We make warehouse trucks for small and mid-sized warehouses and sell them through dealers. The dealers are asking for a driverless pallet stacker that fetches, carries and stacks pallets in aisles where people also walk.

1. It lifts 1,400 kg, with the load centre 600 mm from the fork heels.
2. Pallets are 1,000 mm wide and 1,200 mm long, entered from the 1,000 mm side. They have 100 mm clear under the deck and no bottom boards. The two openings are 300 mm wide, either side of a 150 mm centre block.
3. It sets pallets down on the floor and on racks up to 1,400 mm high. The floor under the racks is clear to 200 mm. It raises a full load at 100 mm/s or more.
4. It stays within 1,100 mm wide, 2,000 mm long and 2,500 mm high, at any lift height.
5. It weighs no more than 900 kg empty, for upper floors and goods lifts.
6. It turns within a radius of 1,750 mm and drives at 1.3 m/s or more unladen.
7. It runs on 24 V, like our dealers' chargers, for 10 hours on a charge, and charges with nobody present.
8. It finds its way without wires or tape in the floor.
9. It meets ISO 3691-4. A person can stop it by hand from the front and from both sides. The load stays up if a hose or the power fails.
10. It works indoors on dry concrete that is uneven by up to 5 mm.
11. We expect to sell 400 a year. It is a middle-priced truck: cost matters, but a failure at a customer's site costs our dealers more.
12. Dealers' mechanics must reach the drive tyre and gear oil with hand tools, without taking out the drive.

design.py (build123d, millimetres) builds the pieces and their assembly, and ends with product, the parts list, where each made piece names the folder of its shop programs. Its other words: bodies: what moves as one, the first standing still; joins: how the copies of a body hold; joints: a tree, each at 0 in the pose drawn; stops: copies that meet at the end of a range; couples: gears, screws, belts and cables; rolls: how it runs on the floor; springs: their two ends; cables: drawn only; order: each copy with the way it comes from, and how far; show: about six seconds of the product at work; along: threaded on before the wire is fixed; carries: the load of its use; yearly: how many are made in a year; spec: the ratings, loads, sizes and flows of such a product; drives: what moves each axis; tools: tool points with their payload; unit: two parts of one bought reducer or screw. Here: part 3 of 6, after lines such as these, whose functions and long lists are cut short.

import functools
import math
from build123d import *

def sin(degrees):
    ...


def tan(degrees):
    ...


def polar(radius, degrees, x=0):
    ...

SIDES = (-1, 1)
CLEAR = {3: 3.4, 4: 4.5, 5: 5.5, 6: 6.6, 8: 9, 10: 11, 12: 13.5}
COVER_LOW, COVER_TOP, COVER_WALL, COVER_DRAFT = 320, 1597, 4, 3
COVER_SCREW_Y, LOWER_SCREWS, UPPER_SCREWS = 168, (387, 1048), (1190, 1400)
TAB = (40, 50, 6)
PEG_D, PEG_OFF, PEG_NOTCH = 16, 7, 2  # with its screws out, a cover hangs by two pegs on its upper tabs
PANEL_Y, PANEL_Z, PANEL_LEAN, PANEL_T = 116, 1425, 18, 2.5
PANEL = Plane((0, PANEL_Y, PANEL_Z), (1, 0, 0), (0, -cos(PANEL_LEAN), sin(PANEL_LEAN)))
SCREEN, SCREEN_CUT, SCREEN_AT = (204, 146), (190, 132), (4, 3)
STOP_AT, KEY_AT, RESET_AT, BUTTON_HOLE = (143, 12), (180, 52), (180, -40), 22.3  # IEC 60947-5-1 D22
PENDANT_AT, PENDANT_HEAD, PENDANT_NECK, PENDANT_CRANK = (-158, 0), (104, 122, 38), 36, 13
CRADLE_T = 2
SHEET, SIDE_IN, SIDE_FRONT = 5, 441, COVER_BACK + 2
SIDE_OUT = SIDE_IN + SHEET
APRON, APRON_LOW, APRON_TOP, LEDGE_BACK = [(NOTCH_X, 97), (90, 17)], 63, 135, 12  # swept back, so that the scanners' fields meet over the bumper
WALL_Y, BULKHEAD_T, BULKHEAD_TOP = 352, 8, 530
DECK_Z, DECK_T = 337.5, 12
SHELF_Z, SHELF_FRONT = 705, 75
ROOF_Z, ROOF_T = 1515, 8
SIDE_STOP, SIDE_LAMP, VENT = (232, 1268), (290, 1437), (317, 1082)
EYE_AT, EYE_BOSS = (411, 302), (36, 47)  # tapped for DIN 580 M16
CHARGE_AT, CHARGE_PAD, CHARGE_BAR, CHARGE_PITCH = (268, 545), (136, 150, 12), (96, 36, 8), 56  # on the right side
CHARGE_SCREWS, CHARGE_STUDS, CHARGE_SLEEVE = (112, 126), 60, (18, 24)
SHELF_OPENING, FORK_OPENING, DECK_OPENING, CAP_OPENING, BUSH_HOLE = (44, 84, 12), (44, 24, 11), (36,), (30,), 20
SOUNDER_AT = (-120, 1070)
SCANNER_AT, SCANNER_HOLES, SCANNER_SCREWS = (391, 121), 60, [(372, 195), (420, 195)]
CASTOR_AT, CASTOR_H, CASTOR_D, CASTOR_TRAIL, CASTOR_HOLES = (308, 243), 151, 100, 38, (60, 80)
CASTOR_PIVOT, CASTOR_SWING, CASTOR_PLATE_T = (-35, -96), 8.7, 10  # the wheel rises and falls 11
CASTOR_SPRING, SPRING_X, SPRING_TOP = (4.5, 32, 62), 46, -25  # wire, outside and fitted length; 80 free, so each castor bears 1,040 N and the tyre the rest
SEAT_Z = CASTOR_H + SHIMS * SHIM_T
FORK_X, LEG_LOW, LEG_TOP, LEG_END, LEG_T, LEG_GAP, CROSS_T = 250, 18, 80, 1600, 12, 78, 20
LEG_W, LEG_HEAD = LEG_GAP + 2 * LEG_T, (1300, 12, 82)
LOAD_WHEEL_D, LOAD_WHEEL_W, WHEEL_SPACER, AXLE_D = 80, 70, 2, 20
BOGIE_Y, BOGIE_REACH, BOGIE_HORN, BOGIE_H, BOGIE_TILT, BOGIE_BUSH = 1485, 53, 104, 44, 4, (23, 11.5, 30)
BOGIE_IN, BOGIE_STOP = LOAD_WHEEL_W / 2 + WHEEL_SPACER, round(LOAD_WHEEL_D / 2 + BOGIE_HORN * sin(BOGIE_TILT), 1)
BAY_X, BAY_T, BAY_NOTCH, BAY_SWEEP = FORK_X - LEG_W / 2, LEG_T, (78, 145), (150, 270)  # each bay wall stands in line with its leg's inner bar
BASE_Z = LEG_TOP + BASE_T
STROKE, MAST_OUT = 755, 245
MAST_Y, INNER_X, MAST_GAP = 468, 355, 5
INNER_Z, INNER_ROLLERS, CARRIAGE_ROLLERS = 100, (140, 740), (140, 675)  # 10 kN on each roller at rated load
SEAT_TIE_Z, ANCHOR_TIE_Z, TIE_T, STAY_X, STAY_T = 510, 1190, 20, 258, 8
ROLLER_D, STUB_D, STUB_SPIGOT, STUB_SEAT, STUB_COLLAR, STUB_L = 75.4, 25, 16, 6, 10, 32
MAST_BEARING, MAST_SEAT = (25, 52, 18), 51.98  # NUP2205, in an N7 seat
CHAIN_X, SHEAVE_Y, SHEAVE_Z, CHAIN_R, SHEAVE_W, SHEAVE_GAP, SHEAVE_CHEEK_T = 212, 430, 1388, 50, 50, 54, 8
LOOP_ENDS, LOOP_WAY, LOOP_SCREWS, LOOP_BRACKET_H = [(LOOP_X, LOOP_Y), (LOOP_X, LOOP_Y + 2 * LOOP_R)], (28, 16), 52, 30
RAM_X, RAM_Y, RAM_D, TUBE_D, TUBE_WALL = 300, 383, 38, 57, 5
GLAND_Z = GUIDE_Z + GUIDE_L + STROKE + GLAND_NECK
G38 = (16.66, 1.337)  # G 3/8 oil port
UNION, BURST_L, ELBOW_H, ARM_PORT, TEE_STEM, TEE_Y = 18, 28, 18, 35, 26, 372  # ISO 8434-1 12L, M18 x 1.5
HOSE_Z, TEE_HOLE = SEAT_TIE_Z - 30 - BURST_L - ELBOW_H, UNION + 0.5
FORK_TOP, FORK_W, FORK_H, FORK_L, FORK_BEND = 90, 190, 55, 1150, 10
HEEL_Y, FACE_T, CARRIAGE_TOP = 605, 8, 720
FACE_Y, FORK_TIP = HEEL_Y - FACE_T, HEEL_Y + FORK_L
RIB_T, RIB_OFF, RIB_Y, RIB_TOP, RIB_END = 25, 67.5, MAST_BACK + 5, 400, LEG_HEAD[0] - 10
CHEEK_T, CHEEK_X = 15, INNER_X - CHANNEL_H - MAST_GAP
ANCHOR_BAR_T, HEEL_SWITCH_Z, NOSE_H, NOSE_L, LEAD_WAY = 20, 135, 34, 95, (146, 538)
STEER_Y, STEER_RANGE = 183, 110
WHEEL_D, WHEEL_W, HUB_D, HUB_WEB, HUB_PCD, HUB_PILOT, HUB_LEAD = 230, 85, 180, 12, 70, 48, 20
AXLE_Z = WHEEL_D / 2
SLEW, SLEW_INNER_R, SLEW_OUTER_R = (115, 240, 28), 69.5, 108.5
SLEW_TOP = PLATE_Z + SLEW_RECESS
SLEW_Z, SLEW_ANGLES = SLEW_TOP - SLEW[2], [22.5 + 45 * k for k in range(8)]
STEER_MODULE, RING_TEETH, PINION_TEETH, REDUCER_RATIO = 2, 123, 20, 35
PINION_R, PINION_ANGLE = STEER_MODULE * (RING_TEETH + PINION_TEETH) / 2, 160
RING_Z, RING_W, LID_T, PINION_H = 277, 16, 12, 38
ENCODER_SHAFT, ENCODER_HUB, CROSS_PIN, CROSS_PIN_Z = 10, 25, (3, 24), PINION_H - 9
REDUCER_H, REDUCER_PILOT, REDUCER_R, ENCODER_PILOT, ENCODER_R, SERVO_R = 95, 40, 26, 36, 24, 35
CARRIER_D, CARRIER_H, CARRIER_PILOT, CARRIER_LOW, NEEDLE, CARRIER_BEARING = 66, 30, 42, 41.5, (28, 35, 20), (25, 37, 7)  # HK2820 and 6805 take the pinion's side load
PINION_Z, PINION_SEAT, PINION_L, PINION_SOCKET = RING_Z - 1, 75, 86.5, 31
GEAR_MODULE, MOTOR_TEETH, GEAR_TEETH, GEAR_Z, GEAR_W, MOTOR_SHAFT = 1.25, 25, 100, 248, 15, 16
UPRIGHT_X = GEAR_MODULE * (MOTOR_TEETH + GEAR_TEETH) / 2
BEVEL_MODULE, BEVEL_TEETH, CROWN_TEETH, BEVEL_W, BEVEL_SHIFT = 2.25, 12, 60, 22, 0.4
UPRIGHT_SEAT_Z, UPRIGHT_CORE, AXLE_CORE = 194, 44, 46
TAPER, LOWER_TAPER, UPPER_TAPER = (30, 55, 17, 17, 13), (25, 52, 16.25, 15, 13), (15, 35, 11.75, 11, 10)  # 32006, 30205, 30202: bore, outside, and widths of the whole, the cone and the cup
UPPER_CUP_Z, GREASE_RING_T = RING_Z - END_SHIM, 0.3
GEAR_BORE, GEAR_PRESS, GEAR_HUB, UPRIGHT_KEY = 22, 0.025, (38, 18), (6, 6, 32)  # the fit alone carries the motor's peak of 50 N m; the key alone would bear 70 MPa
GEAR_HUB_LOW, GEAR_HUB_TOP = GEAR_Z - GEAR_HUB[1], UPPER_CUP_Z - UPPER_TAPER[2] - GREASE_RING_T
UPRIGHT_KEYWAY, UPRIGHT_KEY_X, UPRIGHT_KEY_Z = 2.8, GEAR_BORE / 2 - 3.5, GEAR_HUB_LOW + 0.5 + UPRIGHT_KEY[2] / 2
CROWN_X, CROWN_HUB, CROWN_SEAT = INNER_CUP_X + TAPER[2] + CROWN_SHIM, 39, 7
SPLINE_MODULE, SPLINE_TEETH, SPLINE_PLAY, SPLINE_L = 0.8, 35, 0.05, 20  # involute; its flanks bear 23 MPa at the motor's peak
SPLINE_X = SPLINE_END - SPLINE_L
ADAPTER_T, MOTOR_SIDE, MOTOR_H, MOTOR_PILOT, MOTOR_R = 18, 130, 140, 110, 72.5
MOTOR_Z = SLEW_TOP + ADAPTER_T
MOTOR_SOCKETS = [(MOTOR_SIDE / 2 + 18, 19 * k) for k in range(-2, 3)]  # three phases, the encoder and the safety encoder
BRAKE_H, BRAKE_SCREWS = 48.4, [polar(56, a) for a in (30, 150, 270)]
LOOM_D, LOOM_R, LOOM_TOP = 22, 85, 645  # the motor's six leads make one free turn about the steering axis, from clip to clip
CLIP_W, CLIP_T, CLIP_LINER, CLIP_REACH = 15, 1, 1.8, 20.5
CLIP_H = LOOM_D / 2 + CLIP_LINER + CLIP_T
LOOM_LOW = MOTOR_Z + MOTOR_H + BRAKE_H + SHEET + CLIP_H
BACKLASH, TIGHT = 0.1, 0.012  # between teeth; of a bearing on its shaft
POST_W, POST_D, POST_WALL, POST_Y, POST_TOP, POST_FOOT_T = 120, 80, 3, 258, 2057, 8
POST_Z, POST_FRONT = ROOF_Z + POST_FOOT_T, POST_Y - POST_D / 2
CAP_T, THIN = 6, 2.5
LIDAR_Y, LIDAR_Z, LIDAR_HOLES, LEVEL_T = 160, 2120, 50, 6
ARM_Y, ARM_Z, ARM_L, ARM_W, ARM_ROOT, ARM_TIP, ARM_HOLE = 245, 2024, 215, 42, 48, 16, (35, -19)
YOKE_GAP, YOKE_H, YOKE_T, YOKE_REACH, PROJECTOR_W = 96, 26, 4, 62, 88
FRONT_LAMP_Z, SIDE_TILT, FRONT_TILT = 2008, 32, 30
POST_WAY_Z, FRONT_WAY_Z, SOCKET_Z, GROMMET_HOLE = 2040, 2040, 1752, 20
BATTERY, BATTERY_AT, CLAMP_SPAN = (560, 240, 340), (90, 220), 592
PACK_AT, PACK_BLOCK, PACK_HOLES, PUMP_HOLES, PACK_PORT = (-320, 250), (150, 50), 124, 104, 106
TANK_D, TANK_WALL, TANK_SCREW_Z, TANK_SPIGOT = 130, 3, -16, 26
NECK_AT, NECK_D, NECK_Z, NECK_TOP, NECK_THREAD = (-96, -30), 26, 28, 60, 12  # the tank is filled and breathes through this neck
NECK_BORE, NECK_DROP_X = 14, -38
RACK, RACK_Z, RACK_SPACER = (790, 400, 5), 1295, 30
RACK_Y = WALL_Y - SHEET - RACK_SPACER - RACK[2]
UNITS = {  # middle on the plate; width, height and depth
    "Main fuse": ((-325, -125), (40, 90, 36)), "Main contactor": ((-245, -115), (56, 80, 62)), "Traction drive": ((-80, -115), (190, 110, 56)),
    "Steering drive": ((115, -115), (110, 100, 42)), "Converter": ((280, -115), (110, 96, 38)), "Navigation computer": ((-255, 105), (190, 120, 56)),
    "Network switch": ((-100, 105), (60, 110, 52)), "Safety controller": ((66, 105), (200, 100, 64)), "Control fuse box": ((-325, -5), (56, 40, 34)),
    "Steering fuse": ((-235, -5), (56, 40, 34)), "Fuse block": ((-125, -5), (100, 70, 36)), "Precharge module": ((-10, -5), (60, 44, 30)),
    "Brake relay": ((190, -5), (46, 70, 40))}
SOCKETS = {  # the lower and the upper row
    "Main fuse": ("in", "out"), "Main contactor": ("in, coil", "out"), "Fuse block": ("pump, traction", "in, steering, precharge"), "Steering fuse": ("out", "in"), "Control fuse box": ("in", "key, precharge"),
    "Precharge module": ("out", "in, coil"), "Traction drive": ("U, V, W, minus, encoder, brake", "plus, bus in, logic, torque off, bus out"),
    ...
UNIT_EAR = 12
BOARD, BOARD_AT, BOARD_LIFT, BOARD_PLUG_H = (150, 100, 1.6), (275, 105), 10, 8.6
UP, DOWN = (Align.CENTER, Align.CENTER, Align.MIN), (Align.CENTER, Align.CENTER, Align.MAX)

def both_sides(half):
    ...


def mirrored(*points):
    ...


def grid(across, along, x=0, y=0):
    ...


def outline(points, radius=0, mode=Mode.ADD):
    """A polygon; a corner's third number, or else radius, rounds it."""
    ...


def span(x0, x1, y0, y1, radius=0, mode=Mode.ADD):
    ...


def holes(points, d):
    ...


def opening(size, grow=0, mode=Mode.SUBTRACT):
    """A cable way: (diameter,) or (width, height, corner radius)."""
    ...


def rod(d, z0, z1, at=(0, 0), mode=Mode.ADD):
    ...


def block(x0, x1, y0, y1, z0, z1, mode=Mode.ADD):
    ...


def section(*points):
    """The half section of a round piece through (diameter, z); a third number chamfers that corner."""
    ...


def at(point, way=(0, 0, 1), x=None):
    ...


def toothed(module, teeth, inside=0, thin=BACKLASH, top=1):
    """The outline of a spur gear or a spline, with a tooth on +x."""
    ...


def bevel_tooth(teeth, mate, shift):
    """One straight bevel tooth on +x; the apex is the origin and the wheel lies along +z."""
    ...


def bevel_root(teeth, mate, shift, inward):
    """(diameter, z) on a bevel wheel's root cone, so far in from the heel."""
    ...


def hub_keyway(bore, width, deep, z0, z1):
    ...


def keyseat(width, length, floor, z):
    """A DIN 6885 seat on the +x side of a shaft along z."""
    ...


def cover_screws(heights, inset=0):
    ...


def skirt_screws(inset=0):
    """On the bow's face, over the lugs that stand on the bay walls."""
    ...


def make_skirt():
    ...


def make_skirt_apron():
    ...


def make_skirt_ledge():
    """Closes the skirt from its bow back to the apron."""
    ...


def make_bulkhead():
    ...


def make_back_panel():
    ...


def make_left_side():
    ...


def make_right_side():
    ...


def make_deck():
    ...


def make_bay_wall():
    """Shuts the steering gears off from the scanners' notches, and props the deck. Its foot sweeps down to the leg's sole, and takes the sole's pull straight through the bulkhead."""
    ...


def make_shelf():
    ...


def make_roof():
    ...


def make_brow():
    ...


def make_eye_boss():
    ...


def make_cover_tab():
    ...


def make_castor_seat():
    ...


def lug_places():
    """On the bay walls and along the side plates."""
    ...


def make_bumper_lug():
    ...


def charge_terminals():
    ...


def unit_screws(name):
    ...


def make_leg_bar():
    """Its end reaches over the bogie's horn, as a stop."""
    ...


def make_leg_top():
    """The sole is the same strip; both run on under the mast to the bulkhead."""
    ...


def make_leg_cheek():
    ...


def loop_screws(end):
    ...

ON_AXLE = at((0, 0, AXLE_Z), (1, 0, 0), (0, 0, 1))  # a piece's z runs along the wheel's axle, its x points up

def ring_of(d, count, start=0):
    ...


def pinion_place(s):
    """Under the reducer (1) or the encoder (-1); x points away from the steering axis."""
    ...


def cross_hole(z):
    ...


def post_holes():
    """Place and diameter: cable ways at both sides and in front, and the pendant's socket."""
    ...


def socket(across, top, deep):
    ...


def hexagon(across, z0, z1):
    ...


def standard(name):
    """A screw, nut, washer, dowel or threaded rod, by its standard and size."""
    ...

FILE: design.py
def make_lip_seal(bore, across, high, spread=0):
    """A U section that opens toward +z; its lips stand out by spread, into rod and groove."""
    w, inner, outer = across - bore, bore - 2 * spread, across + 2 * spread
    with BuildPart() as seal:
        revolve(section((bore + 0.15 * w, 0), (across, 0, 0.4), (across, 0.4 * high), (outer, 0.7 * high), (outer, high), (across - 0.3 * w, high), (bore + w / 2, 0.45 * high), (bore + 0.25 * w, high),
                        (inner, 0.9 * high), (inner, 0.7 * high)), Axis.Z)
    return seal.part


def raceway(bore, across, z):
    """The diameter of a taper roller bearing's cup, so far from its back."""
    return bore + 0.58 * (across - bore) + 2 * z * tan(14)


def make_taper_cup(bore, across, wide, cone_w, cup_w):
    with BuildPart() as cup:
        revolve(section((raceway(bore, across, 0), 0), (across, 0, 0.6), (across, cup_w), (raceway(bore, across, cup_w), cup_w)), Axis.Z)
    return cup.part


def make_taper_cone(bore, across, wide, cone_w, cup_w):
    """Its rollers, between which the oil passes, are drawn as one ring"""
    front, rib = wide - cone_w, (bore + across) / 2
    rollers = [(raceway(bore, across, z) - 0.1, z) for z in (front + 1, cup_w)]
    with BuildPart() as cone:
        revolve(section((bore, front), (bore + 0.36 * (across - bore), front), *rollers, (rib, wide - 1), (rib, wide), (bore, wide, 0.6)), Axis.Z)
    return cone.part


def make_grease_ring(bore, across, wide, cone_w, cup_w):
    """Clamped on the cone's back; its rim runs on the cup's face, and keeps the grease in the one bearing that stands above the oil."""
    t, rim, lip = GREASE_RING_T, across - 1.2, cup_w + 0.05
    with BuildPart() as ring:
        revolve(section((bore + 0.1, wide), (rim - 2 * t, wide, 0.6), (rim - 2 * t, lip), (rim, lip), (rim, wide + t, 0.8), (bore + 0.1, wide + t)), Axis.Z)
    return ring.part


def make_lock_nut(d, across, high):
    with BuildPart() as nut:
        hexagon(across, 0, high)
        Hole(d / 2)
    return nut.part


def make_shaft_nut():
    with BuildPart() as nut:
        revolve(section((20, 0), (32, 0), (32, 8, 1), (20, 8)), Axis.Z)
        with PolarLocations(16, 4):
            Box(4, 4, 20, mode=Mode.SUBTRACT)
    return nut.part


def make_oil_plug():
    with BuildPart() as plug:
        revolve(section((0, -12), (12, -12, 0.8), (12, 0), (17, 0), (17, 3, 0.5), (0, 3)), Axis.Z)
        socket(6, 3, 7)
    return plug.part


def make_breather():
    with BuildPart() as breather:
        rod(8, -6, 0)
        hexagon(11, 0, 3)
        revolve(section((0, 3), (9, 3), (9, 5, 1), (0, 5)), Axis.Z)  # porous cap
        rod(4, -6, 3, mode=Mode.SUBTRACT)
    return breather.part


def make_spring_pin(d, length):
    half, bore = length / 2, 0.6 * d
    with BuildPart() as pin:
        revolve(section((bore, -half), (d, -half, 0.1 * d), (d, half, 0.1 * d), (bore, half)), Axis.Z)
        block(-0.06 * d, 0.06 * d, -d, 0, -half, half, Mode.SUBTRACT)
    return pin.part


def make_loom_clip():
    """The leads run along y through the origin; the legs lie on z = -CLIP_H and point to +x."""
    with BuildPart() as clip:
        with BuildSketch(Plane.XZ):
            Circle(CLIP_H)
            span(0, CLIP_REACH + CLIP_W / 2, -CLIP_H, 2 * CLIP_T - CLIP_H)
            Circle(CLIP_H - CLIP_T, mode=Mode.SUBTRACT)
        extrude(amount=CLIP_W / 2, both=True)
        rod(6.4, -CLIP_H, 0, (CLIP_REACH, 0), Mode.SUBTRACT)
    return clip.part


def make_clip_liner():
    with BuildPart() as liner:
        with BuildSketch(Plane.XZ):
            Circle(CLIP_H - CLIP_T)
            Circle(LOOM_D / 2, mode=Mode.SUBTRACT)
        extrude(amount=CLIP_W / 2 + 1.2, both=True)
    return liner.part


def make_standoff(d, across, high, stud):
    with BuildPart() as standoff:
        hexagon(across, 0, high)
        rod(d, -stud, 0)
        rod(d, high * 0.25, high, mode=Mode.SUBTRACT)
    return standoff.part


def make_grommet():
    flange, bore = 2, GROMMET_HOLE - 5
    with BuildPart() as grommet:
        with Locations((0, 0, flange / 2), (0, 0, -POST_WALL - flange / 2)):
            Cylinder(GROMMET_HOLE / 2 + 2.5, flange)
        fillet(grommet.edges(), 0.4 * flange)
        rod(GROMMET_HOLE, -POST_WALL, 0)
        Hole(bore / 2)
        fillet(grommet.edges().filter_by(GeomType.CIRCLE).filter_by(lambda e: abs(e.radius - bore / 2) < 0.01), 0.2 * flange)
    return grommet.part


def make_edge_trim(size, t):
    """A U-section strip, laid round a cable way in a plate from z = 0 to t."""
    with BuildPart() as trim:
        for z, high, leg in ((-1.5, 1.5, 4), (0, t, 0), (t, 1.5, 4)):
            with BuildSketch(Plane.XY.offset(z)):
                opening(size, leg, Mode.ADD)
                opening(size, -1.5)
            extrude(amount=high)
    return trim.part


def make_cable_bush():
    with BuildPart() as bush:
        revolve(section((16, -12, 0.5), (BUSH_HOLE + 0.08, -12, 0.5), (BUSH_HOLE + 0.08, 0), (24, 0), (24, 2, 0.5), (16, 2, 1)), Axis.Z)
    return bush.part


def make_flanged_bush():
    across, length, flange = BOGIE_BUSH
    with BuildPart() as bush:
        revolve(section((AXLE_D + 0.02, 1.5 - length), (across + 0.02, 1.5 - length, 0.3), (across + 0.02, 0), (flange, 0), (flange, 1.5), (AXLE_D + 0.02, 1.5, 1)), Axis.Z)
    return bush.part


def make_cable_lug():
    """The wire leaves along +x."""
    with BuildPart() as lug:
        with BuildSketch():
            Circle(7)
            span(0, 16, -4.5, 4.5)
            holes([(0, 0)], 8.4)
        extrude(amount=2)
        with Locations(at((12, 0, 4.5), (1, 0, 0))):
            rod(8.9, 0, 15)
            rod(7, 2, 15, mode=Mode.SUBTRACT)
    return lug.part


def make_eye_bolt():
    with BuildPart() as bolt:
        revolve(section((0, -27), (16, -27, 1), (16, 0), (35, 0), (35, 5.5), (8, 12), (0, 12)), Axis.Z)
        with Locations(Location((0, 0, 30.5), (90, 0, 0))):
            Torus(24.5, 7)
    return bolt.part


# ---------------------------------------------------------------- bought units: wheels and drive


def make_load_wheel():
    half, seat = LOAD_WHEEL_W / 2, 46.98
    with BuildPart() as wheel:
        revolve(section((seat, -half, 0.5), (LOAD_WHEEL_D, -half, 3), (LOAD_WHEEL_D, half, 3), (seat, half, 0.5), (seat, half - 14), (41, half - 14), (41, 14 - half), (seat, 14 - half)), Axis.Z)
    return wheel.part


def make_tyre():
    """Its band is sold 0.2 under the nominal bore, for 0.3 of interference; drawn stretched"""
    half = WHEEL_W / 2
    with BuildPart() as tyre:
        revolve(section((HUB_D, -half), (WHEEL_D, -half, 4), (WHEEL_D, half, 4), (HUB_D, half)), Axis.Z)
    return tyre.part


def make_castor_plate():
    with BuildPart() as plate:
        with BuildSketch():
            RectangleRounded(85, 100, 7.5)
            holes(grid(*CASTOR_HOLES), 8)
        extrude(amount=-CASTOR_PLATE_T)
        revolve(section((0, -CASTOR_PLATE_T), (64, -CASTOR_PLATE_T), (64, -15), (16, -15), (16, SPRING_TOP - 0.1), (26, SPRING_TOP - 0.1), (22, SPRING_TOP - 5), (0, SPRING_TOP - 5)), Axis.Z)  # race and king pin
    return plate.part


def spring_seats():
    return mirrored((SPRING_X, CASTOR_TRAIL))


def make_castor_fork():
    """The swivel head. The arm's two pegs move in its round windows, whose rims are the stops."""
    y, z = CASTOR_PIVOT
    with BuildPart() as fork:
        with BuildSketch(Plane.XY.offset(SPRING_TOP)):
            outline(both_sides([(33, y - 5), (33, CASTOR_TRAIL - 18), (SPRING_X + 18, CASTOR_TRAIL - 18, 12), (SPRING_X + 18, CASTOR_TRAIL + 18, 16)]))
        extrude(amount=5)
        rod(64, SPRING_TOP + 5, -15.1)
        Hole(8.1)
        with BuildSketch(Plane.YZ.offset(-33), Plane.YZ.offset(28)):
            outline([(y - 5, SPRING_TOP), (16, SPRING_TOP), (16, z - 16, 10), (y - 14, z - 16, 12), (y - 14, z + 20)])
            holes([(0, z)], 10 - 4 * y * sin(CASTOR_SWING / 2))
        extrude(amount=5)
        with Locations(at((0, y, z), (1, 0, 0))):
            Cylinder(6, 66)
            for s in SIDES:
                rod(20, s * 33, s * 40)
        for p in spring_seats():
            rod(21, SPRING_TOP - 6, SPRING_TOP, p)
    return fork.part


def make_castor_arm():
    (y, z), axle, seat = CASTOR_PIVOT, CASTOR_D / 2 - CASTOR_H, SPRING_TOP - CASTOR_SPRING[2]
    with BuildPart() as arm:
        with BuildSketch(Plane.YZ.offset(-27.5), Plane.YZ.offset(22.5)):
            outline([(y - 11, z - 11, 10), (CASTOR_TRAIL + 18, axle - 13, 12), (CASTOR_TRAIL + 18, seat), (CASTOR_TRAIL - 18, seat), (y - 11, z + 11, 10)])
        extrude(amount=5)
        with BuildSketch(Plane.XY.offset(seat)):
            with Locations(*mirrored((SPRING_X - 1, CASTOR_TRAIL))):
                RectangleRounded(38, 36, 2)
        extrude(amount=-5)
        for p in spring_seats():
            rod(21, seat, seat + 6, p)
        with Locations(at((0, CASTOR_TRAIL, axle), (1, 0, 0))):
            Cylinder(6, 66)
        with Locations(at((0, 0, z), (1, 0, 0))):
            for s in SIDES:
                rod(10, s * 25, s * 34)
        with Locations(at((0, y, z), (1, 0, 0))):
            Cylinder(9, 55.6)
            Cylinder(6.05, 56, mode=Mode.SUBTRACT)
    return arm.part


def make_castor_wheel():
    with BuildPart() as wheel:
        revolve(section(*[p for s in SIDES for p in [(12.1, s * 22.3), (32, s * 22.3), (32, s * 8), (64, s * 8), (74, s * 20), (CASTOR_D, s * 20, 4)][::-s]]), Axis.Z)
    return wheel.part


def make_slewing_outer_ring():
    with BuildPart() as ring:
        revolve(section((178.2, 0), (SLEW[1], 0, 1), (SLEW[1], SLEW[2], 1), (178.2, SLEW[2]), (178.2, 22), (194.2, 14), (178.2, 6)), Axis.Z)
        with Locations(*[at((*polar(SLEW_OUTER_R, a), 0), (0, 0, -1)) for a in SLEW_ANGLES]):
            CounterBoreHole(CLEAR[8] / 2, 7, 8.6)
    return ring.part


def make_slewing_inner_ring():
    with BuildPart() as ring:
        revolve(section((SLEW[0], 0, 1), (178, 0), (178, 6), (194, 14), (178, 22), (178, SLEW[2]), (SLEW[0], SLEW[2], 1)), Axis.Z)
        with Locations(*[polar(SLEW_INNER_R, a) for a in SLEW_ANGLES]):
            Hole(CLEAR[8] / 2)
    return ring.part


def make_bevel_pinion():
    """With its upright shaft; the origin is the apex on the wheel's axle."""
    toe, heel = (bevel_root(BEVEL_TEETH, CROWN_TEETH, BEVEL_SHIFT, k) for k in (BEVEL_W + 0.5, -0.5))
    seat, gear, journal, top = (z - AXLE_Z for z in (UPRIGHT_SEAT_Z + LOWER_TAPER[2] - LOWER_TAPER[3], GEAR_HUB_LOW - 0.5, GEAR_HUB_TOP - 0.3, GEAR_HUB_TOP + UPPER_TAPER[3]))
    lower, fit, upper = LOWER_TAPER[0] + TIGHT, GEAR_BORE + GEAR_PRESS, UPPER_TAPER[0] + TIGHT
    with BuildPart() as pinion:
        revolve(section((0, toe[1]), toe, heel, (heel[0], seat - 8), (31, seat - 4), (31, seat), (lower, seat), (lower, gear, 0.5),
                        (fit, gear), (fit, journal, 0.5), (upper, journal), (upper, top, 0.5), (0, top)), Axis.Z)
        with PolarLocations(0, BEVEL_TEETH, 180 / BEVEL_TEETH):
            add(bevel_tooth(BEVEL_TEETH, CROWN_TEETH, BEVEL_SHIFT))
        keyseat(UPRIGHT_KEY[0], UPRIGHT_KEY[2], UPRIGHT_KEY_X, UPRIGHT_KEY_Z - AXLE_Z)
    return pinion.part


def make_crown_wheel():
    """The origin is the apex; z runs toward the wheel."""
    toe, heel = (bevel_root(CROWN_TEETH, BEVEL_TEETH, -BEVEL_SHIFT, k) for k in (BEVEL_W + 0.5, -0.5))
    back, spline = UPRIGHT_X - CROWN_X, UPRIGHT_X - SPLINE_X + 1
    bore, seat = SPLINE_MODULE * (SPLINE_TEETH - 1.75), TAPER[0] + 0.02
    with BuildPart() as crown:
        revolve(section((bore, back - CROWN_HUB), (46, back - CROWN_HUB), (46, toe[1] + 3), (toe[0] - 4, toe[1] + 3), toe, heel, (heel[0], back - 4), (44, back - 4), (42, back),
                        (seat, back, 0.5), (seat, spline), (bore, spline)), Axis.Z)
        extrude(toothed(SPLINE_MODULE, SPLINE_TEETH, thin=0, top=1.15), amount=CROWN_HUB, both=True, mode=Mode.SUBTRACT)
        with PolarLocations(0, CROWN_TEETH):
            add(bevel_tooth(CROWN_TEETH, BEVEL_TEETH, -BEVEL_SHIFT), clean=False)
    return crown.part


def servo_body(side, corner, z0, z1):
    """A square motor body with its corners cut back for the flange screws."""
    with BuildSketch(Plane.XY.offset(z0)) as face:
        RectangleRounded(side, side, 4)
        with Locations(*grid(side, side)):
            RectangleRounded(2 * corner, 2 * corner, corner / 3, mode=Mode.SUBTRACT)
    extrude(face.sketch, amount=z1 - z0)


def make_traction_motor():
    half = MOTOR_SIDE / 2
    with BuildPart() as motor:
        with BuildSketch():
            RectangleRounded(MOTOR_SIDE, MOTOR_SIDE, 16)
            holes(ring_of(2 * MOTOR_R, 4, 45), CLEAR[8])
        extrude(amount=12)
        rod(MOTOR_PILOT, -5, 0)
        servo_body(MOTOR_SIDE, 24, 12, MOTOR_H - 14)
        rod(MOTOR_SIDE - 2, MOTOR_H - 14, MOTOR_H)
        block(half, half + 32, -48, 48, 70, 110)  # terminal box
        for p in MOTOR_SOCKETS:
            rod(15, 110, 122, p)
        Hole(12.6)
        rod(70.6, 24.7, MOTOR_H - 24.7, mode=Mode.SUBTRACT)
        for p in BRAKE_SCREWS:
            rod(6, MOTOR_H - 13.5, MOTOR_H, p, Mode.SUBTRACT)
    return motor.part


def make_traction_rotor():
    low, d = GEAR_Z - 0.5 - MOTOR_Z, MOTOR_SHAFT
    with BuildPart() as rotor:
        revolve(section((0, low - 2.6), (d, low - 2.6, 0.3), (d, low - 1.1), (d - 0.8, low - 1.1), (d - 0.8, low), (d, low), (d, low + GEAR_W + 1), (25, low + GEAR_W + 1), (25, 25), (70, 25), (70, MOTOR_H - 25), (25, MOTOR_H - 25),
                        (25, MOTOR_H), (19, MOTOR_H), (19, MOTOR_H + 26, 0.5), (0, MOTOR_H + 26)), Axis.Z)
        keyseat(5, 14, d / 2 - 3, low + 8)
        keyseat(6, 20, 6, MOTOR_H + 11)
    return rotor.part


def make_brake():
    with BuildPart() as brake:
        revolve(section((35, 9.1), (127, 9.1), (127, 16), (124, 16), (124, 16.4), (128, 16.4), (128, BRAKE_H, 1.3), (35, BRAKE_H)), Axis.Z)
        for p in BRAKE_SCREWS:
            rod(10, 0, 10, p)
            rod(6.4, 0, BRAKE_H, p, Mode.SUBTRACT)
        block(60, 74, -6, 6, 24, 40)
    return brake.part


def make_brake_disc():
    with BuildPart() as disc:
        revolve(section((19, 0.1), (100, 0.1), (100, 9), (34, 9), (34, 20), (19, 20)), Axis.Z)
        hub_keyway(19, 6, 2.8, 0, 20)
    return disc.part


def make_reducer():
    with BuildPart() as reducer:
        revolve(section((17.2, -3), (REDUCER_PILOT - 0.03, -3, 0.5), (REDUCER_PILOT - 0.03, 0), (60, 0), (60, REDUCER_H - 14), (24.4, REDUCER_H - 14), (24.4, 52), (40.4, 52), (40.4, 29.8), (17.2, 29.8)), Axis.Z)
        with BuildSketch(Plane.XY.offset(REDUCER_H - 14)):
            RectangleRounded(60, 60, 4)
            holes(ring_of(2 * SERVO_R, 4, 45), 4)
            holes([(0, 0)], 50.03)
        extrude(amount=14)
        for p in ring_of(2 * REDUCER_R, 4, 45):
            rod(5, 0, 13, p, Mode.SUBTRACT)
    return reducer.part


def make_reducer_output():
    with BuildPart() as shaft:
        revolve(section((0, -35), (13.99, -35, 0.5), (13.99, -4.5), (17, -4.5), (17, 30), (40, 30), (40, 51.8), (0, 51.8)), Axis.Z)
        keyseat(5, 25, 4, -20)
    return shaft.part

def make_reducer_input():
    with BuildPart() as hub:
        revolve(section((0, 52.2), (24.2, 52.2), (24.2, REDUCER_H - 13.8), (34, REDUCER_H - 13.8), (34, REDUCER_H - 3.2), (14, REDUCER_H - 3.2), (14, REDUCER_H - 32), (0, REDUCER_H - 32)), Axis.Z)
        hub_keyway(14, 5, 2.3, REDUCER_H - 32, REDUCER_H)
    return hub.part


def make_steering_motor():
    with BuildPart() as motor:
        with BuildSketch():
            RectangleRounded(60, 60, 4)
            holes(ring_of(2 * SERVO_R, 4, 45), CLEAR[4])
        extrude(amount=7)
        rod(50, -3, 0)
        servo_body(60, 10.5, 7, 97)
        block(-12, 12, -42, -30, 62, 88)  # power and encoder sockets
        revolve(section((0, -3), (14.2, -3), (14.2, 14.8), (30.4, 14.8), (30.4, 70.2), (0, 70.2)), Axis.Z, mode=Mode.SUBTRACT)
    return motor.part


def make_steering_rotor():
    with BuildPart() as rotor:
        revolve(section((0, -30), (14, -30, 0.5), (14, 15), (30, 15), (30, 70), (0, 70)), Axis.Z)
        keyseat(5, 14, 4, -19)
    return rotor.part


def make_steering_encoder():
    with BuildPart() as encoder:
        revolve(section((10.2, -10), (ENCODER_PILOT - 0.03, -10, 0.5), (ENCODER_PILOT - 0.03, 0), (58, 0), (58, 44, 2), (14, 44), (14, 56), (0, 56), (0, 20.2), (20.4, 20.2), (20.4, 9.8), (10.2, 9.8)), Axis.Z)
        for p in ring_of(2 * ENCODER_R, 3):
            rod(4, 0, 8, p, Mode.SUBTRACT)
    return encoder.part


def make_encoder_shaft():
    low = RING_Z + 12 - DECK_Z
    with BuildPart() as shaft:
        revolve(section((0, low), (ENCODER_SHAFT - 0.01, low, 0.5), (ENCODER_SHAFT - 0.01, 10), (20, 10), (20, 20), (0, 20)), Axis.Z)
        cross_hole(PINION_Z + CROSS_PIN_Z - DECK_Z)
    return shaft.part


def make_barrel_sensor(d, length, plunger=0):
    """Its face is at z = 0; an M12 or M8 plug sits on its tail."""
    with BuildPart() as sensor:
        revolve(section((0, 0), (d, 0, 0.5), (d, -length), (0.7 * d, -length), (0.7 * d, -length - 14), (0, -length - 14)), Axis.Z)
        if plunger:
            revolve(section((0, 0), (10, 0), (10, plunger, 2), (0, plunger)), Axis.Z)
    return sensor.part


# ---------------------------------------------------------------- bought units: lift


def make_chain_anchor():
    with BuildPart() as anchor:
        revolve(section((0, -62), (14, -62, 1), (14, 25), (0, 25)), Axis.Z)
        with BuildSketch(Plane.YZ):
            outline([(-8, 25), (8, 25), (8, 58, 7), (-8, 58, 7)])
        extrude(amount=11, both=True)
        for x in (-5, 5):
            block(x - 2.2, x + 2.2, -8, 8, 40, 58, Mode.SUBTRACT)
        with Locations(at((0, 0, 50), (1, 0, 0))):
            Cylinder(2.5, 25)
    return anchor.part


def make_burst_valve():
    """Screwed up into the cylinder's foot on the bench; it passes the hole in the seat tie."""
    with BuildPart() as valve:
        rod(G38[0], 0, 12)
        hexagon(22, 12 - BURST_L, 0)
        rod(UNION, -BURST_L, 12 - BURST_L)
        Hole(4)
    return valve.part


def make_hose_elbow():
    """It seats on a union's end at z = 0, and the hose leaves along +x. Only its nut turns."""
    with BuildPart() as elbow:
        revolve(section((0, 0), (16, 0), (16, 2.5), (12, 2.5), (12, ELBOW_H), (0, ELBOW_H)), Axis.Z)
        block(-10, 10, -10, 10, ELBOW_H - 10, ELBOW_H + 10)
        with Locations(at((0, 0, ELBOW_H), (1, 0, 0))):
            rod(UNION, 10, ARM_PORT)
            rod(8, 0, ARM_PORT, mode=Mode.SUBTRACT)
        rod(8, 0, ELBOW_H, mode=Mode.SUBTRACT)
    return elbow.part


def make_elbow_nut():
    with BuildPart() as nut:
        hexagon(22, -9, 6)
        rod(UNION, -9, 2.5, mode=Mode.SUBTRACT)
        Hole(6.1)
    return nut.part


def make_hose_tee():
    """Its stem runs along +z through the bulkhead."""
    arm = WALL_Y - TEE_Y
    with BuildPart() as tee:
        rod(UNION, 0, TEE_STEM)
        hexagon(24, -8, 0)
        block(-10, 10, -10, 10, arm - 10, -8)
        with Locations(at((0, 0, arm), (1, 0, 0))):
            Cylinder(UNION / 2, 2 * ARM_PORT)
            Cylinder(4, 2 * ARM_PORT, mode=Mode.SUBTRACT)
        rod(8, arm, TEE_STEM, mode=Mode.SUBTRACT)
    return tee.part


def make_loop_bracket():
    """An end of the energy chain, where the leads are tied; it hangs from z = 0."""
    with BuildPart() as bracket:
        with BuildSketch():
            RectangleRounded(LOOP_SCREWS + 12, 24, 4)
            holes(loop_screws((0, 0)), CLEAR[5])
        extrude(amount=-4)
        block(-20, 20, -11, 11, -LOOP_BRACKET_H, -4)
        with BuildSketch():
            RectangleRounded(LOOP_WAY[0] - 2, LOOP_WAY[1] - 2, 3)
        extrude(amount=-LOOP_BRACKET_H, mode=Mode.SUBTRACT)
    return bracket.part


def tank_screws():
    return [at((*polar(TANK_D / 2, a), TANK_SCREW_Z), (*polar(1, a), 0)) for a in (0, 90, 180, 270)]


def make_valve_block():
    side, high = PACK_BLOCK
    with BuildPart() as manifold:
        with BuildSketch():
            RectangleRounded(side, side, 5)
        extrude(amount=high)
        rod(TANK_D - 2 * TANK_WALL, -TANK_SPIGOT, 0)
        revolve(section((0, 0), (70, 0), (70, -100), (18, -100), (18, -250), (60, -250), (60, -280), (0, -280)), Axis.Z)  # gear pump and suction filter
        for p in grid(PACK_HOLES, PACK_HOLES):
            rod(8, 0, 20, p, Mode.SUBTRACT)
        for p in grid(PUMP_HOLES, PUMP_HOLES):
            rod(6, high - 14, high, p, Mode.SUBTRACT)
        with Locations(*tank_screws()):
            rod(5, -16, 0, mode=Mode.SUBTRACT)
        with Locations(at((0, -side / 2, 28), (0, -1, 0), (1, 0, 0))):
            rod(24, 0, PACK_PORT - side / 2 + 11)  # pressure port with its elbow
            rod(36, 0, 58, (46, 0))  # lowering valve
            rod(22, 0, 30, (-46, 0))  # relief valve
        rod(20, 2, 28, (0, -PACK_PORT))
        rod(NECK_D, NECK_Z - NECK_D / 2, NECK_TOP, NECK_AT)  # filler neck, with its drilled way into the tank
        with Locations(at((*NECK_AT, NECK_Z), (1, 0, 0), (0, 1, 0))):
            rod(NECK_BORE + 8, 0, NECK_D)
            rod(NECK_BORE, 0, NECK_DROP_X - NECK_AT[0], mode=Mode.SUBTRACT)
        rod(NECK_BORE + 1, NECK_Z - 8, NECK_TOP, NECK_AT, Mode.SUBTRACT)
        rod(NECK_BORE + 1, -TANK_SPIGOT, NECK_Z + 8, (NECK_DROP_X, NECK_AT[1]), Mode.SUBTRACT)
        rod(G38[0], NECK_TOP - NECK_THREAD, NECK_TOP, NECK_AT, Mode.SUBTRACT)
    return manifold.part


def make_filler_cap():
    with BuildPart() as cap:
        revolve(section((8, 2 - NECK_THREAD), (G38[0], 2 - NECK_THREAD, 1), (G38[0], 0), (30, 0), (30, 16, 2), (0, 16), (0, 12), (8, 12)), Axis.Z)
        with Locations(at((0, 0, 8), (0, 1, 0), (1, 0, 0))):
            rod(3, -16, 16, mode=Mode.SUBTRACT)  # air holes; their filter is left out
    return cap.part


def make_pump_motor():
    with BuildPart() as motor:
        with BuildSketch():
            RectangleRounded(124, 124, 10)
            holes(grid(PUMP_HOLES, PUMP_HOLES), CLEAR[6])
        extrude(amount=10)
        revolve(section((0, 0), (114, 0), (114, 170), (118, 170), (118, 200, 8), (0, 200)), Axis.Z)
        rod(50, 90, 160, (0, -78))  # its contactor
        for p, z in (((-14, -80), 160), ((14, -80), 160), ((30, 0), 200)):
            rod(12, z, z + 16, p)
    return motor.part


def make_oil_tank():
    with BuildPart() as tank:
        bore = TANK_D - 2 * TANK_WALL
        revolve(section((0, -300), (TANK_D, -300, 14), (TANK_D, 0), (bore, 0), (bore, TANK_WALL - 300, 12), (0, TANK_WALL - 300)), Axis.Z)
        with Locations(*tank_screws()):
            rod(CLEAR[5], -10, 0, mode=Mode.SUBTRACT)
    return tank.part


def make_height_encoder():
    with BuildPart() as encoder:
        with BuildSketch():
            RectangleRounded(96, 40, 4)
            holes(mirrored((40, 0)), CLEAR[5])
        extrude(amount=4)
        block(-30, 30, -30, 30, 0, 62)
        rod(12, 62, 76, (0, 4))
        with Locations(at((30, -16, 44), (1, 0, 0))):
            rod(14, 0, 14)
    return encoder.part


def make_wire_clip():
    with BuildPart() as clip:
        rod(6, 0, 10)
        hexagon(10, -6, 0)
        rod(5, -20, -6)
    return clip.part


# ---------------------------------------------------------------- bought units: electrics


def battery_terminals():
    """Plus, minus, the two for charging, and the management's socket."""
    return [(x, -80) for x in (-245, -95, 185, 240, 20)]


def make_battery():
    w, d, h = BATTERY
    with BuildPart() as battery:
        with BuildSketch():
            RectangleRounded(w, d, 8)
        extrude(amount=h)
        for s in SIDES:  # hand holds
            block(s * 90, s * 210, -d / 2, 18 - d / 2, h - 80, h - 45, Mode.SUBTRACT)
        for p in battery_terminals():
            rod(26, h, h + 8, p)
            rod(14, h + 8, h + 20, p)
    return battery.part


def unit_ports(name):
    """The sockets on a unit's face by name, from its middle."""
    w, h, _ = UNITS[name][1]
    rows = [row.split(", ") for row in SOCKETS[name]]
    return {socket: ((k - (len(row) - 1) / 2) * w / len(row), s * (h / 2 - 12)) for s, row in zip(SIDES, rows) for k, socket in enumerate(row)}


def make_unit(name):
    (x, y), (w, h, deep) = UNITS[name]
    with BuildPart() as unit:
        with BuildSketch():
            RectangleRounded(w + 2 * UNIT_EAR, h, 3)
            holes([(a - x, b - y) for a, b in unit_screws(name)], CLEAR[4])
        extrude(amount=3)
        with BuildSketch():
            RectangleRounded(w, h, 4)
        extrude(amount=deep - 10)
        for p in unit_ports(name).values():
            rod(13, deep - 10, deep, p)
        if w > 100:  # cooling ribs
            with Locations((0, 0, deep - 10)):
                with GridLocations(10, 0, int(w / 10) - 2, 1):
                    Box(5, h - 56, 12, mode=Mode.SUBTRACT)
    return unit.part


def make_scanner():
    with BuildPart() as scanner:
        with BuildSketch():
            RectangleRounded(80, 80, 14)
        extrude(amount=-46)
        for p in grid(SCANNER_HOLES, SCANNER_HOLES):
            rod(5, -10, 0, p, Mode.SUBTRACT)
        rod(14, 0, 16, (0, 25))
    return scanner.part


def make_scanner_window():
    with BuildPart() as window:
        revolve(section((0, -46), (72, -46), (72, -52), (64, -54), (54, -84), (60, -84), (60, -93, 3), (0, -93)), Axis.Z)
    return window.part


def make_lidar():
    with BuildPart() as lidar:
        with BuildSketch():
            RectangleRounded(96, 96, 20)
        extrude(amount=46)
        chamfer(lidar.edges().group_by(Axis.Z)[-1], 7)
        for p in grid(LIDAR_HOLES, LIDAR_HOLES):
            rod(5, 0, 10, p, Mode.SUBTRACT)
        with Locations(at((22, 48, 20), (0, 1, 0))):
            rod(16, 0, 16)
    return lidar.part


def make_lidar_window():
    with BuildPart() as window:
        rod(70, 46, 108)
    return window.part


def make_lidar_cap():
    with BuildPart() as cap:
        revolve(section((0, 108), (79, 108), (79, 117, 3), (0, 117)), Axis.Z)
    return cap.part


def make_antenna():
    with BuildPart() as antenna:
        revolve(section((0, -18), (12, -18), (12, 0), (52, 0), (52, 14), (48, 16), (41, 96, 4), (0, 96)), Axis.Z)
    return antenna.part


def make_projector():
    """It shines along -z, and tilts about y."""
    with BuildPart() as lamp:
        with BuildSketch(Plane.XZ):
            with BuildLine():
                Polyline((-33, -18), (-33, -34), (33, -34), (33, -18))
                Spline((33, -18), (24, 18), (0, 38), (-24, 18), (-33, -18), tangents=[(0, 1), (0, -1)])
            make_face()
        extrude(amount=PROJECTOR_W / 2, both=True)
        fillet([e for e in lamp.edges() if abs(e.center().Y) > PROJECTOR_W / 2 - 1 and e.center().Z > -30], 9)
        with Locations(at((0, 0, 0), (0, 1, 0))):
            Cylinder(10, YOKE_GAP)
            for s in SIDES:
                rod(6, s * (YOKE_GAP / 2 - 13), s * YOKE_GAP / 2, mode=Mode.SUBTRACT)
        rod(9, 34, 44, (0, 18))
    return lamp.part


def make_projector_lens():
    with BuildPart() as lens:
        with BuildSketch(Plane.XY.offset(-34)):
            RectangleRounded(48, 68, 14)
        extrude(amount=-4)
    return lens.part


def make_button_body(collar):
    """For a 22 mm panel hole."""
    with BuildPart() as body:
        revolve(section((0, -16), (22, -16), (22, 0), (collar, 0), (collar, 2), (29.5, 2.5), (29.5, 11, 1), (0, 11)), Axis.Z)
    return body.part


def make_contact_block():
    with BuildPart() as contacts:
        rod(29, -16, 0)
        block(-15, 15, -19, 19, -44, -16)
        rod(22, -16, 0, mode=Mode.SUBTRACT)
    return contacts.part


def make_stop_head():
    with BuildPart() as head:
        revolve(section((0, 11), (18, 11), (18, 19), (40, 19), (40, 36), (0, 36)), Axis.Z)
        fillet(head.edges().group_by(Axis.Z)[-1], 9)
    return head.part


def key_outline(length):
    """The eye is at the origin, and the blade points to -y."""
    with BuildSketch() as key:
        span(-4, 4, -length, -13)
        span(-11, 11, -14, 6, 6)
        holes([(0, 0)], 5)
    return key.sketch


def make_switch_key():
    """The spare key hangs from it on a split ring; the three are drawn as one"""
    eye, ring = Pos(0, 0, 35), 11
    hung = eye * Rot(PANEL_LEAN, 0, 0) * Pos(0, -ring - 2)
    with BuildPart() as key:
        rod(18, 11, 15)
        extrude(eye * along(0) * key_outline(21), amount=1.2, both=True)
        with Locations(hung):
            Torus(ring, 0.9)
        extrude(hung * Pos(0, -ring - 2) * Rot(-90, 0, 0) * along(0) * key_outline(40), amount=1.2, both=True)
    return key.part


def make_button_cap():
    with BuildPart() as cap:
        revolve(section((0, 11), (23, 11), (23, 14, 1), (0, 14)), Axis.Z)
    return cap.part


def make_status_lamp():
    with BuildPart() as lamp:
        revolve(section((0, -16), (22, -16), (22, 0), (56, 0), (56, 50), (0, 50)), Axis.Z)
        fillet(lamp.edges().group_by(Axis.Z)[-1], 22)
    return lamp.part


def make_sounder():
    with BuildPart() as sounder:
        revolve(section((0, -16), (22, -16), (22, 0), (30, 0), (30, 14, 1.5), (0, 14)), Axis.Z)
        for p in ring_of(14, 6):
            rod(3, 10, 14, p, Mode.SUBTRACT)
    return sounder.part


def make_screen():
    with BuildPart() as screen:
        with BuildSketch():
            RectangleRounded(*SCREEN, 6)
        extrude(amount=6)
        block(-78, 78, -42, 48, 5, 6, Mode.SUBTRACT)
        with BuildSketch():
            RectangleRounded(SCREEN_CUT[0] - 1, SCREEN_CUT[1] - 1, 3)
        extrude(amount=-32)
        for x in (-40, 0):
            rod(14, -42, -32, (x, -30))
    return screen.part


def make_screen_glass():
    with BuildPart() as glass:
        block(-78, 78, -42, 48, 5, 5.8)
    return glass.part


def make_screen_clamp():
    with BuildPart() as clamp:
        with BuildSketch(Plane.XY.offset(-PANEL_T)):
            RectangleRounded(SCREEN_CUT[0] + 12, SCREEN_CUT[1] + 6, 5)
            RectangleRounded(SCREEN_CUT[0] - 1, SCREEN_CUT[1] - 1, 3, mode=Mode.SUBTRACT)
        extrude(amount=-6)
    return clamp.part


PENDANT_HANDLE = Location((0, -6, PENDANT_HEAD[2] / 2 + 6), (90 - PENDANT_CRANK, 0, 0))  # z runs down the handle


def make_pendant():
    w, h, deep = PENDANT_HEAD
    with BuildPart() as pendant:
        with BuildSketch():
            outline(both_sides([(w / 2 - 18, 0, 8), (w / 2, 32, 25), (w / 2, h - 22, 25), (w / 2 - 16, h, 14)]))
        extrude(amount=deep)
        fillet(pendant.edges().filter_by(Axis.Z, reverse=True), 6)
        with Locations((0, 56, deep)):
            with GridLocations(25, 21, 3, 4):
                Cylinder(7.5, 2.5, align=UP)
        block(-26, 26, h - 20, h - 11, deep - 1, deep, Mode.SUBTRACT)
        with Locations(*mirrored((w / 2, 70, deep / 2))):  # grip ribs
            with GridLocations(0, 11, 1, 4):
                Box(6, 7, deep - 14)
        with Locations(PENDANT_HANDLE):
            rod(PENDANT_NECK - 6, -16, 16)
    return pendant.part


def make_pendant_grip():
    with BuildPart() as grip:
        ribs = [p for z in (32, 50, 68) for p in ((42, z), (38, z + 3), (42, z + 6))]
        revolve(PENDANT_HANDLE * section((0, 16), (40, 16, 2), *ribs, (40, 96, 3), (0, 96)), Axis(PENDANT_HANDLE))
    return grip.part


def make_pendant_tail():
    with BuildPart() as tail:
        revolve(PENDANT_HANDLE * section((0, 96), (36, 96), (32, 120), (20, 126), (13, 185), (0, 185)), Axis(PENDANT_HANDLE))
    return tail.part


def make_pendant_socket():
    with BuildPart() as body:
        revolve(section((0, -14), (16, -14), (16, 0), (24, 0), (24, 4), (19, 4), (19, 16), (0, 16)), Axis.Z)
    return body.part


def make_pendant_plug():
    with BuildPart() as plug:
        revolve(section((19, 6), (24, 6), (24, 22), (20, 24), (20, 52), (13, 66), (0, 66), (0, 16), (19, 16)), Axis.Z)
    return plug.part


# ---------------------------------------------------------------- places


def across(y):
    """A plate that stands across the truck with its back at y."""
    return Plane.XZ.offset(-y).location


def along(x):
    return Plane.YZ.offset(x).location


def alongside(x, t):
    """The left and the right plate, from x outward."""
    return [along(-x - t), along(x)]


def handed(place, t):
    """A flat plate turned over for the left side, and as it is for the right."""
    return [place * Location((0, 0, t), (0, 180, 0)), place]


def on(place, points, z=0, turn=(0, 0, 0)):
    return [place * Location((*p, z), turn) for p in points]


def each(places, *more):
    return [place * step for place in places for step in more]


def spot(place, *point):
    return tuple((place * Pos(*point)).position)


FLOOR, OVER = Location(), (180, 0, 0)
MAST, CARRIAGE = Pos(0, 0, MAST_OUT), Pos(0, 0, 2 * MAST_OUT)
DRIVE = Pos(0, STEER_Y)
AXLE = DRIVE * ON_AXLE
UPRIGHT, MOTOR, MESH = DRIVE * Pos(UPRIGHT_X, 0), DRIVE * Pos(0, 0, MOTOR_Z), Rot(0, 0, 180 / MOTOR_TEETH)
CARRIER, ENCODER = (DRIVE * pinion_place(s) * Pos(0, 0, DECK_Z) for s in (1, -1))
REDUCER, CARRIER_SEAT = CARRIER * Pos(0, 0, CARRIER_H), CARRIER * Pos(0, 0, PINION_Z + PINION_SEAT - DECK_Z)
PINION, ENCODER_PINION = (place * Location((0, 0, PINION_Z - DECK_Z), 180 + (s * PINION_ANGLE * RING_TEETH / 360 + 0.5) % 1 * 360 / PINION_TEETH) for place, s in ((CARRIER, 1), (ENCODER, -1)))
OUTPUT = PINION * Pos(0, 0, DECK_Z + CARRIER_H - PINION_Z)
LOWER_CUP, UPPER_CUP, ADAPTER = UPRIGHT * Pos(0, 0, UPRIGHT_SEAT_Z), UPRIGHT * Location((0, 0, UPPER_CUP_Z), OVER), DRIVE * Pos(0, 0, SLEW_TOP)
LOOM_CLIPS = [DRIVE * at((0, LOOM_R, LOOM_TOP), (0, -1, 0), (0, 0, -1)), DRIVE * Location((0, LOOM_R, LOOM_LOW), -90)]
CLIP_SEATS = each(LOOM_CLIPS, Pos(CLIP_REACH, 0, 2 * CLIP_T - CLIP_H))
KEY = Plane((0, 0, 0), (0, 0, 1), (1, 0, 0)).location  # a key that lies along z on the +x side of its shaft
LEGS = [Pos(s * FORK_X, 0) for s in SIDES]
BOGIES = [at((s * FORK_X, BOGIE_Y, LOAD_WHEEL_D / 2), (1, 0, 0), (0, 1, 0)) for s in SIDES]
BOGIE_PLATES = each(BOGIES, Location((0, 0, -BOGIE_IN), (0, 180, 0)), Pos(0, 0, BOGIE_IN))
LOAD_WHEELS = each(BOGIES, Pos(-BOGIE_REACH, 0), Pos(BOGIE_REACH, 0))
PIN_LOCK = at((0, 1.01 - AXLE_D / 2 - 12, 0), (0, -1, 0))  # a set screw, from below into a pin's waist
WHEEL_BEARINGS = each(LOAD_WHEELS, Pos(0, 0, -LOAD_WHEEL_W / 2), Pos(0, 0, LOAD_WHEEL_W / 2 - 14))
CASTORS = [Pos(x, y, CASTOR_H) for x, y in mirrored(CASTOR_AT)]
CASTOR_PIVOTS = each(CASTORS, at((0, *CASTOR_PIVOT), (1, 0, 0)))
CASTOR_SPRINGS = each(CASTORS, *[Pos(*p, SPRING_TOP - CASTOR_SPRING[2]) for p in spring_seats()])
CASTOR_WHEELS = each(CASTORS, at((0, CASTOR_TRAIL, CASTOR_D / 2 - CASTOR_H), (1, 0, 0)))
STUBS = [lift * at((s * x, MAST_Y, z), (s, 0, 0)) for lift, x, heights in ((MAST, INNER_X, INNER_ROLLERS), (CARRIAGE, CHEEK_X, CARRIAGE_ROLLERS)) for s in SIDES for z in heights]
ROLLERS = each(STUBS, Pos(0, 0, STUB_COLLAR))
SHEAVES = [MAST * at((s * CHAIN_X, SHEAVE_Y, SHEAVE_Z), (s, 0, 0)) for s in SIDES]
MAST_BEARINGS = ROLLERS + each(SHEAVES, Pos(0, 0, -MAST_BEARING[2]), FLOOR)
RAMS = [Pos(s * RAM_X, RAM_Y) for s in SIDES]
GLANDS = each(RAMS, Pos(0, 0, GLAND_Z))
BURST_VALVES = each(RAMS, Pos(0, 0, SEAT_TIE_Z - 30))
TEE = across(WALL_Y) * Pos(0, HOSE_Z)
ELBOWS = [*[at((s * RAM_X, RAM_Y, HOSE_Z + ELBOW_H), (0, 0, -1), (-s, 0, 0)) for s in SIDES], TEE * Location((0, 0, TEE_STEM), 180)]
LOOP_BRACKETS = [Pos(*LOOP_ENDS[0], ANCHOR_TIE_Z - TIE_T), CARRIAGE * Pos(*LOOP_ENDS[1], RIB_TOP)]
SOUNDER = at((SOUNDER_AT[0], WALL_Y, SOUNDER_AT[1]), (0, 1, 0))
ANCHORS = [*[Pos(s * CHAIN_X, SHEAVE_Y - CHAIN_R, ANCHOR_TIE_Z) for s in SIDES], *[CARRIAGE * Pos(s * CHAIN_X, SHEAVE_Y + CHAIN_R, RIB_TOP + ANCHOR_BAR_T) for s in SIDES]]
ANCHOR_NUTS = [place * Pos(0, 0, z) for place, t in zip(ANCHORS, (TIE_T, TIE_T, ANCHOR_BAR_T, ANCHOR_BAR_T)) for z in (0, -t - 12.8)]
TIPS = [CARRIAGE * at((s * FORK_X, FORK_TIP - 4, FORK_TOP - SHEET - NOSE_H / 2), (0, 1, 0)) for s in SIDES]
HEELS = [CARRIAGE * at((s * FORK_X, HEEL_Y, HEEL_SWITCH_Z), (0, 1, 0)) for s in SIDES]
HEIGHT_ENCODER = Pos(0, MAST_Y + 10, BASE_Z)
PACK, CELLS = Pos(*PACK_AT, SHELF_Z), Pos(*BATTERY_AT, SHELF_Z)
RACK_FACE = across(RACK_Y) * Pos(0, RACK_Z)
CARD = RACK_FACE * Pos(*BOARD_AT, BOARD_LIFT)
CHARGER = along(SIDE_OUT) * Pos(CHARGE_AT)
CHARGE_LUGS = on(CHARGER, charge_terminals(), CHARGE_PAD[2] - CHARGE_SLEEVE[1], (0, 180, 0))
SCANNERS = [Pos(x, y, SEAT_Z + DECK_T) for x, y in mirrored(SCANNER_AT)]
FASCIA = PANEL.location * Pos(0, 0, PANEL_T)
PENDANT = FASCIA * Pos(*PENDANT_AT, CRADLE_T)
STOPS = [FASCIA * Pos(STOP_AT), *[at((s * SIDE_OUT, *SIDE_STOP), (s, 0, 0), (0, 1, 0)) for s in SIDES]]
SIDE_LAMPS = [at((s * SIDE_OUT, *SIDE_LAMP), (s, 0, 0)) for s in SIDES]
POST = Pos(0, POST_Y, POST_Z)
LIDAR, SOCKET = Pos(0, LIDAR_Y, LIDAR_Z), POST * post_holes()[3][0]
ARMS = [Location((s * POST_W / 2, ARM_Y, ARM_Z), 90 - 90 * s) for s in SIDES]
YOKES = [*each(ARMS, Pos(ARM_L, 0, -4)), Location((0, POST_FRONT, FRONT_LAMP_Z), -90)]
PROJECTORS = [yoke * Location((YOKE_REACH, 0, 0), (0, -tilt, 0)) for yoke, tilt in zip(YOKES, (SIDE_TILT, SIDE_TILT, FRONT_TILT))]
COVER_SCREWS = LOWER_SCREWS + UPPER_SCREWS
PEGS = [Pos(0, 0, TAB[1] / 2 - PEG_NOTCH + PEG_D / 2) * place * Pos(PEG_OFF, 0) for place in cover_screws((LOWER_SCREWS[1], UPPER_SCREWS[1]), COVER_WALL + TAB[2])]


def copies(piece, *places):
    return [place * piece for group in places for place in (group if isinstance(group, list) else [group])]


if __name__ == "__main__":
    assembly = Compound(children=[
        across(WALL_Y) * make_bulkhead(),  # Bulkhead-1
        across(WALL_Y) * make_back_panel(),  # Back panel-1
        along(-SIDE_OUT) * make_left_side(),  # Left side-1
        along(SIDE_IN) * make_right_side(),  # Right side-1
        make_skirt(),  # Skirt-1
        Pos(0, 0, APRON_LOW) * make_skirt_apron(),  # Skirt apron-1
        Pos(0, 0, APRON_TOP) * make_skirt_ledge(),  # Skirt ledge-1
        *copies(standard("ISO7380 M8x16"), skirt_screws()),  # Skirt screw
        Pos(0, 0, DECK_Z) * make_deck(),  # Deck-1
        *copies(make_bay_wall(), alongside(BAY_X, BAY_T)),  # Bay wall
        Pos(0, 0, SHELF_Z - SHEET) * make_shelf(),  # Shelf-1
        Pos(0, 0, ROOF_Z - ROOF_T) * make_roof(),  # Roof-1
        across(SIDE_FRONT + 1 + THIN) * make_brow(),  # Brow-1
        *copies(make_eye_boss(), on(FLOOR, mirrored(EYE_AT), ROOF_Z)),  # Eye boss
        *copies(make_cover_tab(), cover_screws(COVER_SCREWS, COVER_WALL + TAB[2])),  # Cover tab
        *copies(make_castor_seat(), handed(Pos(0, 0, SEAT_Z), DECK_T)),  # Castor seat
        *copies(make_bumper_lug(), lug_places()),  # Bumper lug
        *copies(make_bumper_lug(), skirt_screws(SHEET + DECK_T + 0.06)),  # Skirt lug
        *copies(make_leg_bar(), each(LEGS, *alongside(LEG_GAP / 2, LEG_T))),  # Leg bar
        *copies(make_leg_top(), each(LEGS, Pos(0, 0, LEG_TOP - LEG_T))),  # Leg top
        *copies(make_leg_top(), each(LEGS, Pos(0, 0, LEG_LOW))),  # Leg sole
        *copies(make_leg_cheek(), each(LEGS, *alongside(LEG_W / 2, LEG_T))),  # Leg cheek
